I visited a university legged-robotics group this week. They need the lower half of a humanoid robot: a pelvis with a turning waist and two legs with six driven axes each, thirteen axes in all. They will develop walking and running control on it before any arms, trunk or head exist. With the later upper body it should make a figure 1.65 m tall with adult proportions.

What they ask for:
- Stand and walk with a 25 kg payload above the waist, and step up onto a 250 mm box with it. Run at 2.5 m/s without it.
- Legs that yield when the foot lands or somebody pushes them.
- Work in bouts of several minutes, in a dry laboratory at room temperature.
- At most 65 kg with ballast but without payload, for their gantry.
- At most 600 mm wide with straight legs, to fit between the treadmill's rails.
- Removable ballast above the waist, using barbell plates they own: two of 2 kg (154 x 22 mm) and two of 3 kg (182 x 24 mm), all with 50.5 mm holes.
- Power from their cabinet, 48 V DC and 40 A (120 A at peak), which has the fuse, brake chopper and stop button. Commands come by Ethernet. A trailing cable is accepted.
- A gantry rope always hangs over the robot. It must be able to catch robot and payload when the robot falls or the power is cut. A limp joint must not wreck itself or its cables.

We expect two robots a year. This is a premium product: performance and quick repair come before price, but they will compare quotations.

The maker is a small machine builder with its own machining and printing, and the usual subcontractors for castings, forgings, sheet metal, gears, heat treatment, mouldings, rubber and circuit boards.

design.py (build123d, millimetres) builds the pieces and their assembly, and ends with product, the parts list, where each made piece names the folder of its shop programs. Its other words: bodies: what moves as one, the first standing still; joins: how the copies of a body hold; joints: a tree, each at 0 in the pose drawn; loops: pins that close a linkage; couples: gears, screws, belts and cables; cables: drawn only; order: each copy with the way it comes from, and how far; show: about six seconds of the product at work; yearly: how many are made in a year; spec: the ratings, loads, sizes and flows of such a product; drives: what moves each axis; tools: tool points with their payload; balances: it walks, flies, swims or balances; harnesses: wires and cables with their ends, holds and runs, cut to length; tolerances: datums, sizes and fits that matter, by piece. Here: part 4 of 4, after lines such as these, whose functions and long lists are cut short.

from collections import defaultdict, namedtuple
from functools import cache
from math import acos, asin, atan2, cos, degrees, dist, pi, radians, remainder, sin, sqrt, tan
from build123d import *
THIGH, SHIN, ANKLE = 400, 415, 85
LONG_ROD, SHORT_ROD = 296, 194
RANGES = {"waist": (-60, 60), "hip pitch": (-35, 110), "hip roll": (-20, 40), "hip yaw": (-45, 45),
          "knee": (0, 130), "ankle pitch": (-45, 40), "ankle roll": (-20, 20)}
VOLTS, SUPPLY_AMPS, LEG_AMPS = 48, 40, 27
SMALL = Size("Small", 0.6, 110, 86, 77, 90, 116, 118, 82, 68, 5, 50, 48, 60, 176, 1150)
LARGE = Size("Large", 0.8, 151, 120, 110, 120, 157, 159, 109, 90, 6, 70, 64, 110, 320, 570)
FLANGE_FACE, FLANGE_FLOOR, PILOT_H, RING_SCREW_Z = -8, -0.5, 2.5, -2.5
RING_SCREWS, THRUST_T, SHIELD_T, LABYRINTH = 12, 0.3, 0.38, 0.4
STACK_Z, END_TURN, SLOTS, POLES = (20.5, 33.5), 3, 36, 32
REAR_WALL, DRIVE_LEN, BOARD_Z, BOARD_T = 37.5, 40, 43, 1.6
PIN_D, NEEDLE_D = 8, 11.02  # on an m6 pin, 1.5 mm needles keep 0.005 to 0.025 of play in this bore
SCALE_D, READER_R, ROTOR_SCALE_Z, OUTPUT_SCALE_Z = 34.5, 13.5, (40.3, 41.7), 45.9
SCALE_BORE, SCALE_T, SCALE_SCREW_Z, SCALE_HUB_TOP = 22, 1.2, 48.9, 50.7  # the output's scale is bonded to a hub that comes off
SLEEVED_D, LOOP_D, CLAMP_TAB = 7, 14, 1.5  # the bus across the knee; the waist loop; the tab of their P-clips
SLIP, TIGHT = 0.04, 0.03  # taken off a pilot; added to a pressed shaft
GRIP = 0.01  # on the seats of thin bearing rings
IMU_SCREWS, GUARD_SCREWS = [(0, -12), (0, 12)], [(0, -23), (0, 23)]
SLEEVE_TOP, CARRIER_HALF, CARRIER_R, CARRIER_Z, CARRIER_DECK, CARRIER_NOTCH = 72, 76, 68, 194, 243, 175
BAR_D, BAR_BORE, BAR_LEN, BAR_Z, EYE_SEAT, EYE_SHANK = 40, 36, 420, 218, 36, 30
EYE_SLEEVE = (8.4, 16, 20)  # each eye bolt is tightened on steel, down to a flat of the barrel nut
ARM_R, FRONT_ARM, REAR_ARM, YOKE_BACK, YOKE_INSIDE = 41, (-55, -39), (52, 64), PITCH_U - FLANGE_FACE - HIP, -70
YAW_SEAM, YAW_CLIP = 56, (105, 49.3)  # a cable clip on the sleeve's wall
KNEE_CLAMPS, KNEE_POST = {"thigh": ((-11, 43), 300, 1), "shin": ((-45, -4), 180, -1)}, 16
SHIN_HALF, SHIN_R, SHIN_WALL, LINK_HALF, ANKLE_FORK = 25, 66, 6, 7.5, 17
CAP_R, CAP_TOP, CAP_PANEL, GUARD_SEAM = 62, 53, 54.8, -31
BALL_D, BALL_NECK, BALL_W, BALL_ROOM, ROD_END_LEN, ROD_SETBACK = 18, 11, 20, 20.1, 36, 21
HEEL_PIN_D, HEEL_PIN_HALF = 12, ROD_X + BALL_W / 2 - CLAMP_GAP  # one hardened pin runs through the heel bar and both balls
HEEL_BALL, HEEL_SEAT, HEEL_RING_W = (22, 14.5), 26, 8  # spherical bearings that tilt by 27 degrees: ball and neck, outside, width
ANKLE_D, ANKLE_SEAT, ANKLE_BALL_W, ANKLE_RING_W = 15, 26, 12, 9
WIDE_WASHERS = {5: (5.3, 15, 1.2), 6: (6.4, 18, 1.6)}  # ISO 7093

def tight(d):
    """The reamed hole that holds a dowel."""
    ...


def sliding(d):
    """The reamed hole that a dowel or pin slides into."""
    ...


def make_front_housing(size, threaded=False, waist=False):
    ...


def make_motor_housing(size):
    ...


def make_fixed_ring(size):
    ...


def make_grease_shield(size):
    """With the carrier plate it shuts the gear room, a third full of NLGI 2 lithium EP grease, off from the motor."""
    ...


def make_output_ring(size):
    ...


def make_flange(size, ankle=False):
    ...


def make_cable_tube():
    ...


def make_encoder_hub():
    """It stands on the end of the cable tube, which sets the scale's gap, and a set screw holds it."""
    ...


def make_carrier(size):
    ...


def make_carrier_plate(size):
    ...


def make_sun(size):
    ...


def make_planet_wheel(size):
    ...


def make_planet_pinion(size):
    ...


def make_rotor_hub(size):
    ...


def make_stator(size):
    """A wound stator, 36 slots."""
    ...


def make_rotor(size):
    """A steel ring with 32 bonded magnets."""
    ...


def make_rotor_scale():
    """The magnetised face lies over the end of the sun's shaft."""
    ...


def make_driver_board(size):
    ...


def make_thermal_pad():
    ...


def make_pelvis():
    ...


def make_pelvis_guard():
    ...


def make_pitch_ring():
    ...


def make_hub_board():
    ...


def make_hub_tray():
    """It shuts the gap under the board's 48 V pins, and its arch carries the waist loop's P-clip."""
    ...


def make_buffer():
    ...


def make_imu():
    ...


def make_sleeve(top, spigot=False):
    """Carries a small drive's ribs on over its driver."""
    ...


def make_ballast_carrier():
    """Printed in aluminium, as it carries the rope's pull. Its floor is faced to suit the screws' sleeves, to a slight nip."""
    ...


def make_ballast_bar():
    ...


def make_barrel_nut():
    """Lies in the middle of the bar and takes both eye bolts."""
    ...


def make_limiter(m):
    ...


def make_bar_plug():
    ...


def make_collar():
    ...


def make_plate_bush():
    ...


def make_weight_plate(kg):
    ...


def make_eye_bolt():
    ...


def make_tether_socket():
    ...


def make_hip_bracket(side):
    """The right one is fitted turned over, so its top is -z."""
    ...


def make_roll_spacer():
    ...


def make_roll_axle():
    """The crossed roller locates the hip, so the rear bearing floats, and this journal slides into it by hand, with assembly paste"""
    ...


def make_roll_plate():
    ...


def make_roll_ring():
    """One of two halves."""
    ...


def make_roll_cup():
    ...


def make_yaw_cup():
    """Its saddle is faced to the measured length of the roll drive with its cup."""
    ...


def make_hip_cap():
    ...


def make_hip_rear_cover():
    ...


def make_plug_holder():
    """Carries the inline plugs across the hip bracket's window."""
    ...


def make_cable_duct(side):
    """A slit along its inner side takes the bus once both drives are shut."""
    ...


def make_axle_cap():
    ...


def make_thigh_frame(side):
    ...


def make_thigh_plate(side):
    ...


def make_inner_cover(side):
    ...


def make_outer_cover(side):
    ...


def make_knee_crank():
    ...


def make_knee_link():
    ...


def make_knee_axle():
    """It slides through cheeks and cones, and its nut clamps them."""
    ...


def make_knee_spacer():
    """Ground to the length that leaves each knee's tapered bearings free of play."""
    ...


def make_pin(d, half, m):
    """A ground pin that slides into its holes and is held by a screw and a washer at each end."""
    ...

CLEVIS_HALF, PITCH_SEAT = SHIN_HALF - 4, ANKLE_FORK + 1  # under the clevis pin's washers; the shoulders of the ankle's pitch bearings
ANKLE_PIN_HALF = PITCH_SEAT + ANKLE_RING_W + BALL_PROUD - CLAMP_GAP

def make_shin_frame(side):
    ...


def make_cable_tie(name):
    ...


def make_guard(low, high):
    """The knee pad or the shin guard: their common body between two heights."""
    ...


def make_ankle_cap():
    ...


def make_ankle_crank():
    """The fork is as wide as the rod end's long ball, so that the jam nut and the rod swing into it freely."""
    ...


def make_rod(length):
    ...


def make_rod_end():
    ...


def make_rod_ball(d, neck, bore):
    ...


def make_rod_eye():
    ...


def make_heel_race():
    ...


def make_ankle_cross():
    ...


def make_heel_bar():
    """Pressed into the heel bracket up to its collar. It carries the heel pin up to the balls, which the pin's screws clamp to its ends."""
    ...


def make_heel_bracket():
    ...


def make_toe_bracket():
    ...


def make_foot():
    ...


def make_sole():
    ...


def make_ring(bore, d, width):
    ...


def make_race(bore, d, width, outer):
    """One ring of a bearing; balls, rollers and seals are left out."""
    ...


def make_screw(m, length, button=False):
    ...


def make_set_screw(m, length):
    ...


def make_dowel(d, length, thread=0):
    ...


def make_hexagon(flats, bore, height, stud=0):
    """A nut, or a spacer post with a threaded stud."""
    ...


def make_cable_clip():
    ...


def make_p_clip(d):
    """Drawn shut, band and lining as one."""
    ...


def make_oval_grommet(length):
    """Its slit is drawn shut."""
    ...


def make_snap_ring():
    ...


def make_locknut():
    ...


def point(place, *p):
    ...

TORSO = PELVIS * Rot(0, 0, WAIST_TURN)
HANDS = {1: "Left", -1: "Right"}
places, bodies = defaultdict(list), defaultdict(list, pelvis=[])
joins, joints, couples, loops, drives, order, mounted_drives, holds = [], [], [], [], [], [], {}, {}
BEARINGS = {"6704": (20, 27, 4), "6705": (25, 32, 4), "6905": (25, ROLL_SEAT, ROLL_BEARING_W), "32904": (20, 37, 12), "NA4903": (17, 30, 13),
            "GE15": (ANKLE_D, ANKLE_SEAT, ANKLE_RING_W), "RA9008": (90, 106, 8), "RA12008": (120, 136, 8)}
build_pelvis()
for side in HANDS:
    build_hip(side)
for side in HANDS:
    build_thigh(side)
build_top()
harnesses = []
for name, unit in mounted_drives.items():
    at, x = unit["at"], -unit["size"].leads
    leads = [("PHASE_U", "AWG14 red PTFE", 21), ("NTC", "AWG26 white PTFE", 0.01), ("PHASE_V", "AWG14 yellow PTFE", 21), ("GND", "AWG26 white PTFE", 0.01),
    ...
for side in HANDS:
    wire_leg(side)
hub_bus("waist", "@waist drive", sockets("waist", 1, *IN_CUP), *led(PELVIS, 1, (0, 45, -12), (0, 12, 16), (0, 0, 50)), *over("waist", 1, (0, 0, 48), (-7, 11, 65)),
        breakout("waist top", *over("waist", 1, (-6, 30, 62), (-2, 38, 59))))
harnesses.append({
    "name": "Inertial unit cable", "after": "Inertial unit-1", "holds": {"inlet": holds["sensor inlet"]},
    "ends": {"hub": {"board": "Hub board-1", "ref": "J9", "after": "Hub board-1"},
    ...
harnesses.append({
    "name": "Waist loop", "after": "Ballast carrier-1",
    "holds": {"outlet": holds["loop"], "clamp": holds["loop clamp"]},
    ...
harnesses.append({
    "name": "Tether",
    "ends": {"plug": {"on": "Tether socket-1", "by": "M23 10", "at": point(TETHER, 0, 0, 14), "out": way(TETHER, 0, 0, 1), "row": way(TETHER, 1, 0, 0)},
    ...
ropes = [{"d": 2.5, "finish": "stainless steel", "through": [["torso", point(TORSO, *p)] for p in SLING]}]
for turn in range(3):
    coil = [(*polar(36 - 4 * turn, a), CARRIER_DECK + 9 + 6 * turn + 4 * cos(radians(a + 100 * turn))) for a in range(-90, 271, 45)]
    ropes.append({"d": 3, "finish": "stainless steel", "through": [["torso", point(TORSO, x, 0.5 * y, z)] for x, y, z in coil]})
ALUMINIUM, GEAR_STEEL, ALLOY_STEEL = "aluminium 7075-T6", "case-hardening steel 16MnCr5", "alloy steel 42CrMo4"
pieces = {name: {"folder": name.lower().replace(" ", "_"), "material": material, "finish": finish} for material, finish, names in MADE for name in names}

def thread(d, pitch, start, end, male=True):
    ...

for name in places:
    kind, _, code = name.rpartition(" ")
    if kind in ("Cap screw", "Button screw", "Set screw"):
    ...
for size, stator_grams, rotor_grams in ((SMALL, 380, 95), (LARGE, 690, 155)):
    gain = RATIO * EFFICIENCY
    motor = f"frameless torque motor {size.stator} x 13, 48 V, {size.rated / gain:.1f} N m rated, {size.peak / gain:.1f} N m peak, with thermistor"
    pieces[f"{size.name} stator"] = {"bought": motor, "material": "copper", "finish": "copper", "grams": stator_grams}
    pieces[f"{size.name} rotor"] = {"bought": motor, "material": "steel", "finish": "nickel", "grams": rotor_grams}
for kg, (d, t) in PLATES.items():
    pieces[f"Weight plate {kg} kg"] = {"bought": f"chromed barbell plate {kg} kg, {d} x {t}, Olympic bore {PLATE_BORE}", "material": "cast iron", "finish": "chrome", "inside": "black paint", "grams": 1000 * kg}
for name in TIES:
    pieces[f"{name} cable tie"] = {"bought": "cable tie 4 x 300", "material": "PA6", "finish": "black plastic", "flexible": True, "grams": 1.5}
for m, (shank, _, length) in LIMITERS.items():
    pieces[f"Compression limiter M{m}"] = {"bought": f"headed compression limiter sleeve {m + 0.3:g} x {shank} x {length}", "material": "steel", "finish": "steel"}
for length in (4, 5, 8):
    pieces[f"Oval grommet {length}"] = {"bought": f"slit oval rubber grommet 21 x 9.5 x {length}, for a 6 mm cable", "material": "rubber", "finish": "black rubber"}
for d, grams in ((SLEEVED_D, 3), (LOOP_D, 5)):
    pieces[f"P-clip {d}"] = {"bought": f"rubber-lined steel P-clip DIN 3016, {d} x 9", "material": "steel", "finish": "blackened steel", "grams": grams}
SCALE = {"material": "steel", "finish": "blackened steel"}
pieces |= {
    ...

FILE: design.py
    "Thrust washer": {"bought": "hardened shim washer 8 x 14 x 0.3", "material": "spring steel", "finish": "steel"},
    "Wide washer M6": {"bought": "wide washer ISO 7093, 6.4 x 18", "material": "steel", "finish": "blackened steel"},
    "Wide washer M5": {"bought": "wide washer ISO 7093, 5.3 x 15", "material": "steel", "finish": "blackened steel"},
    "Locknut KM4": {"bought": "bearing locknut KM4, M20x1", "material": "steel", "finish": "steel", "grams": 19, "threads": [thread(20, 1, (0, 0, 0), (0, 0, 6), False)]},
    "Needle cage": {"bought": "needle roller bearing, two cages K8x11x8", "material": "bearing steel 100Cr6", "finish": "steel", "grams": 3},
    "Plain bush": {"bought": "steel-backed PTFE plain bush ISO 3547, 12 x 14 x 15", "material": "steel", "finish": "steel", "grams": 5},
    "Rotor encoder magnet": {**SCALE, "bought": "axial nonius magnet ring 34.5, 32 and 31 pole pairs, on a steel cup for a 25 shaft", "grams": 5},
    "Output encoder magnet": {**SCALE, "bought": "axial nonius magnet ring 34.5, 32 and 31 pole pairs, on a steel back with 22 bore", "grams": 5},
    "Thermal pad": {"bought": "soft thermal gap pad 12 x 44 x 1, 6 W/mK", "material": "silicone", "finish": "grey rubber", "grams": 2},
    "Inertial unit": {"bought": "inertial measurement unit with serial port, 5 V 0.4 W", "material": "aluminium", "finish": "#c8501e paint", "grams": 12,
                      "threads": [thread(3, 0.5, (*p, 0), (*p, 6), False) for p in IMU_SCREWS]},
    "Spacer post M4x16": {"bought": "hexagon spacer M4 x 16, male and female", "material": "steel", "finish": "blackened steel",
                          "threads": [thread(4, 0.7, (0, 0, 0), (0, 0, -6)), thread(4, 0.7, (0, 0, KNEE_POST), (0, 0, 2), False)]},
    "Eye bolt": {"bought": "forged lifting eye bolt M8 x 30, grade 8, for pull from any side", "material": ALLOY_STEEL, "finish": "zinc steel",
                 "threads": [thread(8, 1.25, (0, 0, 0), (0, 0, -EYE_SHANK))]},
    "Tether socket": {"bought": "M23 hybrid panel socket, 4 x 28 A and 6 signals", "material": "brass", "finish": "nickel", "grams": 45},
    "Cable clip": {"bought": "self-adhesive snap-in cable clip, 6 mm", "material": "PA6", "finish": "black plastic", "grams": 0.3},
    "Sensor cable bush": {"bought": "slit rubber grommet 3 x 10 x 8", "material": "rubber", "finish": "black rubber"},

    "Feed cable bush": {"bought": "slit rubber grommet 14 x 18 x 8", "material": "rubber", "finish": "black rubber"},
    "Spacer ring 15x18x6": {"bought": "spacer ring 15 x 18 x 6", "material": "steel", "finish": "steel"},
    "Eye bolt sleeve": {"bought": "spacer sleeve 8.4 x 16 x 20", "material": "steel", "finish": "zinc steel"},
}


def posture(seconds, waist, left, right):
    legs = {f"{n} {kind}": angle for n, angles in (("left", left), ("right", right)) for kind, angle in zip(list(RANGES)[1:], angles)}
    return {"move": {"waist": waist, **legs}, "seconds": seconds}


STAND, KNEE_UP, REACH, PUSH_OFF, SIDE_STEP = (0,) * 6, (58, 4, 0, 68, -8, 0), (36, 2, 0, -6, -20, 0), (-20, 2, 0, 34, -36, 0), (18, 22, 26, 36, 6, -12)
show = [posture(0.8, -20, KNEE_UP, STAND), posture(0.7, -32, REACH, PUSH_OFF), posture(0.8, 20, STAND, KNEE_UP), posture(0.7, 32, PUSH_OFF, REACH),
        posture(0.9, 15, SIDE_STEP, STAND), posture(0.6, 0, STAND, STAND), posture(0.8, -15, STAND, SIDE_STEP), posture(0.7, 0, STAND, STAND)]


# Close sizes: the bores that centre each drive, and the dowel that clocks each hip bracket. Groups of dowels are reamed through both pieces.
tolerances = {f"{size.name} motor housing": {"features": [{"at": [0, 0, STACK_Z[0]], "d": size.stator, "size": "H8"}]} for size in (SMALL, LARGE)} | {
    f"{hand} hip bracket": {"features": [{"at": [YOKE_BACK + 3, 0, LARGE.bolts / 2], "d": sliding(4), "size": "H7", "position": 0.03}]} for hand in HANDS.values()} | {
    "Roll cup": {"features": [{"at": [0, 0, DRIVE_LEN + 5], "d": SMALL.stator, "size": "H8"}]},
    "Large output flange": {"features": [{"at": [LARGE.bolts / 2, 0, FLANGE_FACE + 3], "d": tight(4), "size": "H7", "position": 0.03}]},
    "together": [["Small crank flange", "Ankle crank"], ["Yaw cup", "Roll cup"], ["Yaw cup", "Roll plate"],
                 *[[f"{size.name} planet carrier", f"{size.name} carrier plate"] for size in (SMALL, LARGE)],
                 *[[f"{hand} thigh frame", f"{hand} thigh plate"] for hand in HANDS.values()]],
}


def copies(name, piece):
    return [place * piece for place in places[name]]


if __name__ == "__main__":
    assembly = Compound(children=[
        *copies("Pelvis", make_pelvis()),  # Pelvis
        *copies("Small tapped front housing", make_front_housing(SMALL, threaded=True)),  # Small tapped front housing
        *copies("Small front housing with lug", make_front_housing(SMALL, threaded=True, waist=True)),  # Small front housing with lug
        *copies("Small motor housing", make_motor_housing(SMALL)),  # Small motor housing
        *copies("Small fixed ring gear", make_fixed_ring(SMALL)),  # Small fixed ring gear
        *copies("Small output ring gear", make_output_ring(SMALL)),  # Small output ring gear
        *copies("Small output flange", make_flange(SMALL)),  # Small output flange
        *copies("Cable tube", make_cable_tube()),  # Cable tube
        *copies("Encoder hub", make_encoder_hub()),  # Encoder hub
        *copies("Small planet carrier", make_carrier(SMALL)),  # Small planet carrier
        *copies("Small carrier plate", make_carrier_plate(SMALL)),  # Small carrier plate
        *copies("Small grease shield", make_grease_shield(SMALL)),  # Small grease shield
        *copies("Small sun gear", make_sun(SMALL)),  # Small sun gear
        *copies("Small rotor hub", make_rotor_hub(SMALL)),  # Small rotor hub
        *copies("Small planet pinion", make_planet_pinion(SMALL)),  # Small planet pinion
        *copies("Small planet wheel", make_planet_wheel(SMALL)),  # Small planet wheel
        *copies("Small driver board", make_driver_board(SMALL)),  # Small driver board
        *copies("Large front housing", make_front_housing(LARGE)),  # Large front housing
        *copies("Large motor housing", make_motor_housing(LARGE)),  # Large motor housing
        *copies("Large fixed ring gear", make_fixed_ring(LARGE)),  # Large fixed ring gear
        *copies("Large output ring gear", make_output_ring(LARGE)),  # Large output ring gear
        *copies("Large output flange", make_flange(LARGE)),  # Large output flange
        *copies("Large planet carrier", make_carrier(LARGE)),  # Large planet carrier
        *copies("Large carrier plate", make_carrier_plate(LARGE)),  # Large carrier plate
        *copies("Large grease shield", make_grease_shield(LARGE)),  # Large grease shield
        *copies("Large sun gear", make_sun(LARGE)),  # Large sun gear
        *copies("Large rotor hub", make_rotor_hub(LARGE)),  # Large rotor hub
        *copies("Large planet pinion", make_planet_pinion(LARGE)),  # Large planet pinion
        *copies("Large planet wheel", make_planet_wheel(LARGE)),  # Large planet wheel
        *copies("Large driver board", make_driver_board(LARGE)),  # Large driver board
        *copies("Pitch ring", make_pitch_ring()),  # Pitch ring
        *copies("Left hip bracket", make_hip_bracket(1)),  # Left hip bracket
        *copies("Right hip bracket", make_hip_bracket(-1)),  # Right hip bracket
        *copies("Plug holder", make_plug_holder()),  # Plug holder
        *copies("Small front housing", make_front_housing(SMALL)),  # Small front housing
        *copies("Roll cup", make_roll_cup()),  # Roll cup
        *copies("Roll plate", make_roll_plate()),  # Roll plate
        *copies("Roll ring", make_roll_ring()),  # Roll ring
        *copies("Roll spacer", make_roll_spacer()),  # Roll spacer
        *copies("Roll axle", make_roll_axle()),  # Roll axle
        *copies("Yaw cup", make_yaw_cup()),  # Yaw cup
        *copies("Left cable duct", make_cable_duct(1)),  # Left cable duct
        *copies("Hip cap", make_hip_cap()),  # Hip cap
        *copies("Hip rear cover", make_hip_rear_cover()),  # Hip rear cover
        *copies("Right cable duct", make_cable_duct(-1)),  # Right cable duct
        *copies("Left thigh frame", make_thigh_frame(1)),  # Left thigh frame
        *copies("Knee link", make_knee_link()),  # Knee link
        *copies("Knee crank", make_knee_crank()),  # Knee crank
        *copies("Left thigh plate", make_thigh_plate(1)),  # Left thigh plate
        *copies("Knee axle", make_knee_axle()),  # Knee axle
        *copies("Knee axle cap", make_axle_cap()),  # Knee axle cap
        *copies("Knee spacer", make_knee_spacer()),  # Knee spacer
        *copies("Left shin frame", make_shin_frame(1)),  # Left shin frame
        *copies("Heel bracket", make_heel_bracket()),  # Heel bracket
        *copies("Toe bracket", make_toe_bracket()),  # Toe bracket
        *copies("Foot", make_foot()),  # Foot
        *copies("Ankle cross", make_ankle_cross()),  # Ankle cross
        *copies("Ankle pin", make_pin(ANKLE_D, ANKLE_PIN_HALF, 6)),  # Ankle pin
        *copies("Clevis pin", make_pin(12, CLEVIS_HALF, 5)),  # Clevis pin
        *copies("Heel bar", make_heel_bar()),  # Heel bar
        *copies("Heel pin", make_pin(HEEL_PIN_D, HEEL_PIN_HALF, 5)),  # Heel pin
        *copies("Rod eye", make_rod_eye()),  # Rod eye
        *copies("Sole", make_sole()),  # Sole
        *copies("Small crank flange", make_flange(SMALL, ankle=True)),  # Small crank flange
        *copies("Ankle crank", make_ankle_crank()),  # Ankle crank
        *copies("Long rod", make_rod(LONG_ROD)),  # Long rod
        *copies("Short rod", make_rod(SHORT_ROD)),  # Short rod
        *copies("Ankle cap", make_ankle_cap()),  # Ankle cap
        *copies("Left inner thigh cover", make_inner_cover(1)),  # Left inner thigh cover
        *copies("Left outer thigh cover", make_outer_cover(1)),  # Left outer thigh cover
        *copies("Knee pad", make_guard(GUARD_SEAM + 0.5, 30)),  # Knee pad
        *copies("Shin guard", make_guard(-SHIN, GUARD_SEAM - 0.5)),  # Shin guard
        *copies("Right thigh frame", make_thigh_frame(-1)),  # Right thigh frame
        *copies("Right thigh plate", make_thigh_plate(-1)),  # Right thigh plate
        *copies("Right shin frame", make_shin_frame(-1)),  # Right shin frame
        *copies("Right inner thigh cover", make_inner_cover(-1)),  # Right inner thigh cover
        *copies("Right outer thigh cover", make_outer_cover(-1)),  # Right outer thigh cover
        *copies("Pelvis guard", make_pelvis_guard()),  # Pelvis guard
        *copies("Hub board", make_hub_board()),  # Hub board
        *copies("Hub tray", make_hub_tray()),  # Hub tray
        *copies("Waist sleeve", make_sleeve(SLEEVE_TOP)),  # Waist sleeve
        *copies("Yaw sleeve", make_sleeve(YAW_SEAM, spigot=True)),  # Yaw sleeve
        *copies("Ballast carrier", make_ballast_carrier()),  # Ballast carrier
        *copies("Ballast bar", make_ballast_bar()),  # Ballast bar
        *copies("Barrel nut", make_barrel_nut()),  # Barrel nut
        *copies("Bar plug", make_bar_plug()),  # Bar plug
        *copies("Collar", make_collar()),  # Collar
        *copies("Plate bush", make_plate_bush()),  # Plate bush
        *copies("Inertial unit", make_imu()),  # Inertial unit
        *copies("Oval grommet 4", make_oval_grommet(4)),  # Oval grommet 4
        *copies("Oval grommet 5", make_oval_grommet(5)),  # Oval grommet 5
        *copies("Oval grommet 8", make_oval_grommet(8)),  # Oval grommet 8
        *copies("Sensor cable bush", make_ring(3, 10, 8)),  # Sensor cable bush
        *copies("Cable clip", make_cable_clip()),  # Cable clip
        *copies("P-clip 7", make_p_clip(SLEEVED_D)),  # P-clip 7
        *copies("P-clip 14", make_p_clip(LOOP_D)),  # P-clip 14
        *copies("Small stator", make_stator(SMALL)),  # Small stator
        *copies("Small rotor", make_rotor(SMALL)),  # Small rotor
        *copies("Needle cage", make_ring(PIN_D + SLIP, NEEDLE_D, 16)),  # Needle cage
        *copies("Thrust washer", make_ring(PIN_D + 0.1, 14, THRUST_T)),  # Thrust washer
        *copies("Rotor encoder magnet", make_rotor_scale()),  # Rotor encoder magnet
        *copies("Thermal pad", make_thermal_pad()),  # Thermal pad
        *copies("Output encoder magnet", make_ring(SCALE_BORE, SCALE_D, SCALE_T)),  # Output encoder magnet
        *copies("Snap ring", make_snap_ring()),  # Snap ring
        *copies("Large stator", make_stator(LARGE)),  # Large stator
        *copies("Large rotor", make_rotor(LARGE)),  # Large rotor
        *copies("Plain bush", make_ring(12 + SLIP, 14, 2 * LINK_HALF)),  # Plain bush
        *copies("Compression limiter M5", make_limiter(5)),  # Compression limiter M5
        *copies("Wide washer M5", make_ring(*WIDE_WASHERS[5])),  # Wide washer M5
        *copies("Wide washer M6", make_ring(*WIDE_WASHERS[6])),  # Wide washer M6
        *copies("Spacer ring 15x18x6", make_ring(15.1, 18, 6)),  # Spacer ring 15x18x6
        *copies("Jam nut M8", make_hexagon(13, 8, 4)),  # Jam nut M8
        *copies("Rod end", make_rod_end()),  # Rod end
        *copies("Rod end ball", make_rod_ball(BALL_D, BALL_NECK, sliding(PIN_D))),  # Rod end ball
        *copies("Heel bearing ring", make_heel_race()),  # Heel bearing ring
        *copies("Heel bearing ball", make_rod_ball(*HEEL_BALL, HEEL_PIN_D + GRIP)),  # Heel bearing ball
        *copies("Locknut M4", make_hexagon(7, 4, 5)),  # Locknut M4
        *copies("Stop buffer", make_buffer()),  # Stop buffer
        *copies("Locknut KM4", make_locknut()),  # Locknut KM4
        *copies("Upper cable tie", make_cable_tie("Upper")),  # Upper cable tie
        *copies("Middle cable tie", make_cable_tie("Middle")),  # Middle cable tie
        *copies("Lower cable tie", make_cable_tie("Lower")),  # Lower cable tie
        *copies("Spacer post M4x16", make_hexagon(7, 4, KNEE_POST, 6)),  # Spacer post M4x16
        *copies("Compression limiter M4", make_limiter(4)),  # Compression limiter M4
        *copies("Eye bolt sleeve", make_ring(*EYE_SLEEVE)),  # Eye bolt sleeve
        *copies("Eye bolt", make_eye_bolt()),  # Eye bolt
        *copies("Weight plate 3 kg", make_weight_plate(3)),  # Weight plate 3 kg
        *copies("Weight plate 2 kg", make_weight_plate(2)),  # Weight plate 2 kg
        *copies("Feed cable bush", make_ring(LOOP_D, 18, 8)),  # Feed cable bush
        *copies("Tether socket", make_tether_socket()),  # Tether socket
        *copies("Bearing GE15 inner ring", make_race(ANKLE_D, ANKLE_SEAT, ANKLE_BALL_W, outer=False)),  # Bearing GE15 inner ring
        *copies("Bearing GE15 outer ring", make_race(*BEARINGS["GE15"], outer=True)),  # Bearing GE15 outer ring
        *copies("Bearing 6704 inner ring", make_race(*BEARINGS["6704"], outer=False)),  # Bearing 6704 inner ring
        *copies("Bearing 6704 outer ring", make_race(*BEARINGS["6704"], outer=True)),  # Bearing 6704 outer ring
        *copies("Bearing 6705 inner ring", make_race(*BEARINGS["6705"], outer=False)),  # Bearing 6705 inner ring
        *copies("Bearing 6705 outer ring", make_race(*BEARINGS["6705"], outer=True)),  # Bearing 6705 outer ring
        *copies("Bearing NA4903 inner ring", make_race(*BEARINGS["NA4903"], outer=False)),  # Bearing NA4903 inner ring
        *copies("Bearing NA4903 outer ring", make_race(*BEARINGS["NA4903"], outer=True)),  # Bearing NA4903 outer ring
        *copies("Bearing 6905 inner ring", make_race(*BEARINGS["6905"], outer=False)),  # Bearing 6905 inner ring
        *copies("Bearing 6905 outer ring", make_race(*BEARINGS["6905"], outer=True)),  # Bearing 6905 outer ring
        *copies("Bearing 32904 inner ring", make_race(*BEARINGS["32904"], outer=False)),  # Bearing 32904 inner ring
        *copies("Bearing 32904 outer ring", make_race(*BEARINGS["32904"][:2], 9, outer=True)),  # Bearing 32904 outer ring
        *copies("Bearing RA12008 inner ring", make_race(*BEARINGS["RA12008"], outer=False)),  # Bearing RA12008 inner ring
        *copies("Bearing RA12008 outer ring", make_race(*BEARINGS["RA12008"], outer=True)),  # Bearing RA12008 outer ring
        *copies("Bearing RA9008 inner ring", make_race(*BEARINGS["RA9008"], outer=False)),  # Bearing RA9008 inner ring
        *copies("Bearing RA9008 outer ring", make_race(*BEARINGS["RA9008"], outer=True)),  # Bearing RA9008 outer ring
        *copies("Button screw M6x12", make_screw(6, 12, button=True)),  # Button screw M6x12
        *copies("Button screw M5x10", make_screw(5, 10, button=True)),  # Button screw M5x10
        *copies("Cap screw M3x16", make_screw(3, 16)),  # Cap screw M3x16
        *copies("Cap screw M3x20", make_screw(3, 20)),  # Cap screw M3x20
        *copies("Cap screw M3x6", make_screw(3, 6)),  # Cap screw M3x6
        *copies("Cap screw M3x8", make_screw(3, 8)),  # Cap screw M3x8
        *copies("Cap screw M4x8", make_screw(4, 8)),  # Cap screw M4x8
        *copies("Cap screw M4x12", make_screw(4, 12)),  # Cap screw M4x12
        *copies("Cap screw M4x16", make_screw(4, 16)),  # Cap screw M4x16
        *copies("Cap screw M4x22", make_screw(4, 22)),  # Cap screw M4x22
        *copies("Cap screw M4x45", make_screw(4, 45)),  # Cap screw M4x45
        *copies("Cap screw M4x50", make_screw(4, 50)),  # Cap screw M4x50
        *copies("Cap screw M4x60", make_screw(4, 60)),  # Cap screw M4x60
        *copies("Cap screw M4x65", make_screw(4, 65)),  # Cap screw M4x65
        *copies("Cap screw M4x80", make_screw(4, 80)),  # Cap screw M4x80
        *copies("Cap screw M5x12", make_screw(5, 12)),  # Cap screw M5x12
        *copies("Cap screw M5x16", make_screw(5, 16)),  # Cap screw M5x16
        *copies("Cap screw M5x18", make_screw(5, 18)),  # Cap screw M5x18
        *copies("Cap screw M5x20", make_screw(5, 20)),  # Cap screw M5x20
        *copies("Cap screw M5x25", make_screw(5, 25)),  # Cap screw M5x25
        *copies("Cap screw M5x40", make_screw(5, 40)),  # Cap screw M5x40
        *copies("Cap screw M5x35", make_screw(5, 35)),  # Cap screw M5x35
        *copies("Cap screw M6x14", make_screw(6, 14)),  # Cap screw M6x14
        *copies("Cap screw M6x16", make_screw(6, 16)),  # Cap screw M6x16
        *copies("Stainless screw M3x16", make_screw(3, 16)),  # Stainless screw M3x16
        *copies("Dowel 4x10", make_dowel(4, 10)),  # Dowel 4x10
        *copies("Dowel 4x16", make_dowel(4, 16)),  # Dowel 4x16
        *copies("Dowel 6x16", make_dowel(6, 16)),  # Dowel 6x16
        *copies("Dowel 8x12", make_dowel(8, 12)),  # Dowel 8x12
        *copies("Dowel 8x16", make_dowel(8, 16)),  # Dowel 8x16
        *copies("Dowel 8x24", make_ring(0, 8, 24)),  # Dowel 8x24
        *copies("Dowel 12x40", make_dowel(12, 40)),  # Dowel 12x40
        *copies("Pull dowel 8x30", make_dowel(8, 30, thread=5)),  # Pull dowel 8x30
        *copies("Set screw M2x4", make_set_screw(2, 4)),  # Set screw M2x4
        *copies("Set screw M4x5", make_set_screw(4, 5)),  # Set screw M4x5
        *copies("Set screw M5x6", make_set_screw(5, 6)),  # Set screw M5x6
        *copies("Set screw M6x6", make_set_screw(6, 6)),  # Set screw M6x6
        *copies("Brass-tipped set screw", make_set_screw(5, 8)),  # Brass-tipped set screw
        *copies("Button screw M3x8", make_screw(3, 8, button=True)),  # Button screw M3x8
    ])

product = {
    "name": "Humanoid robot lower body, 13 axes",
    "yearly": 2,
    "pieces": pieces,
    "bodies": bodies,
    "joins": joins,
    "joints": joints,
    "loops": loops,
    "couples": couples,
    "drives": drives,
    "tools": [{"on": "Ballast bar-1", "at": point(TORSO, 0, 0, BAR_Z), "payload_kg": 25}],
    "balances": True,
    "harnesses": harnesses,
    "cables": ropes,
    "order": order,
    "show": show,
    "tolerances": tolerances,
    "spec": {"grams": 51700, "volts": VOLTS, "watts": VOLTS * SUPPLY_AMPS},
}
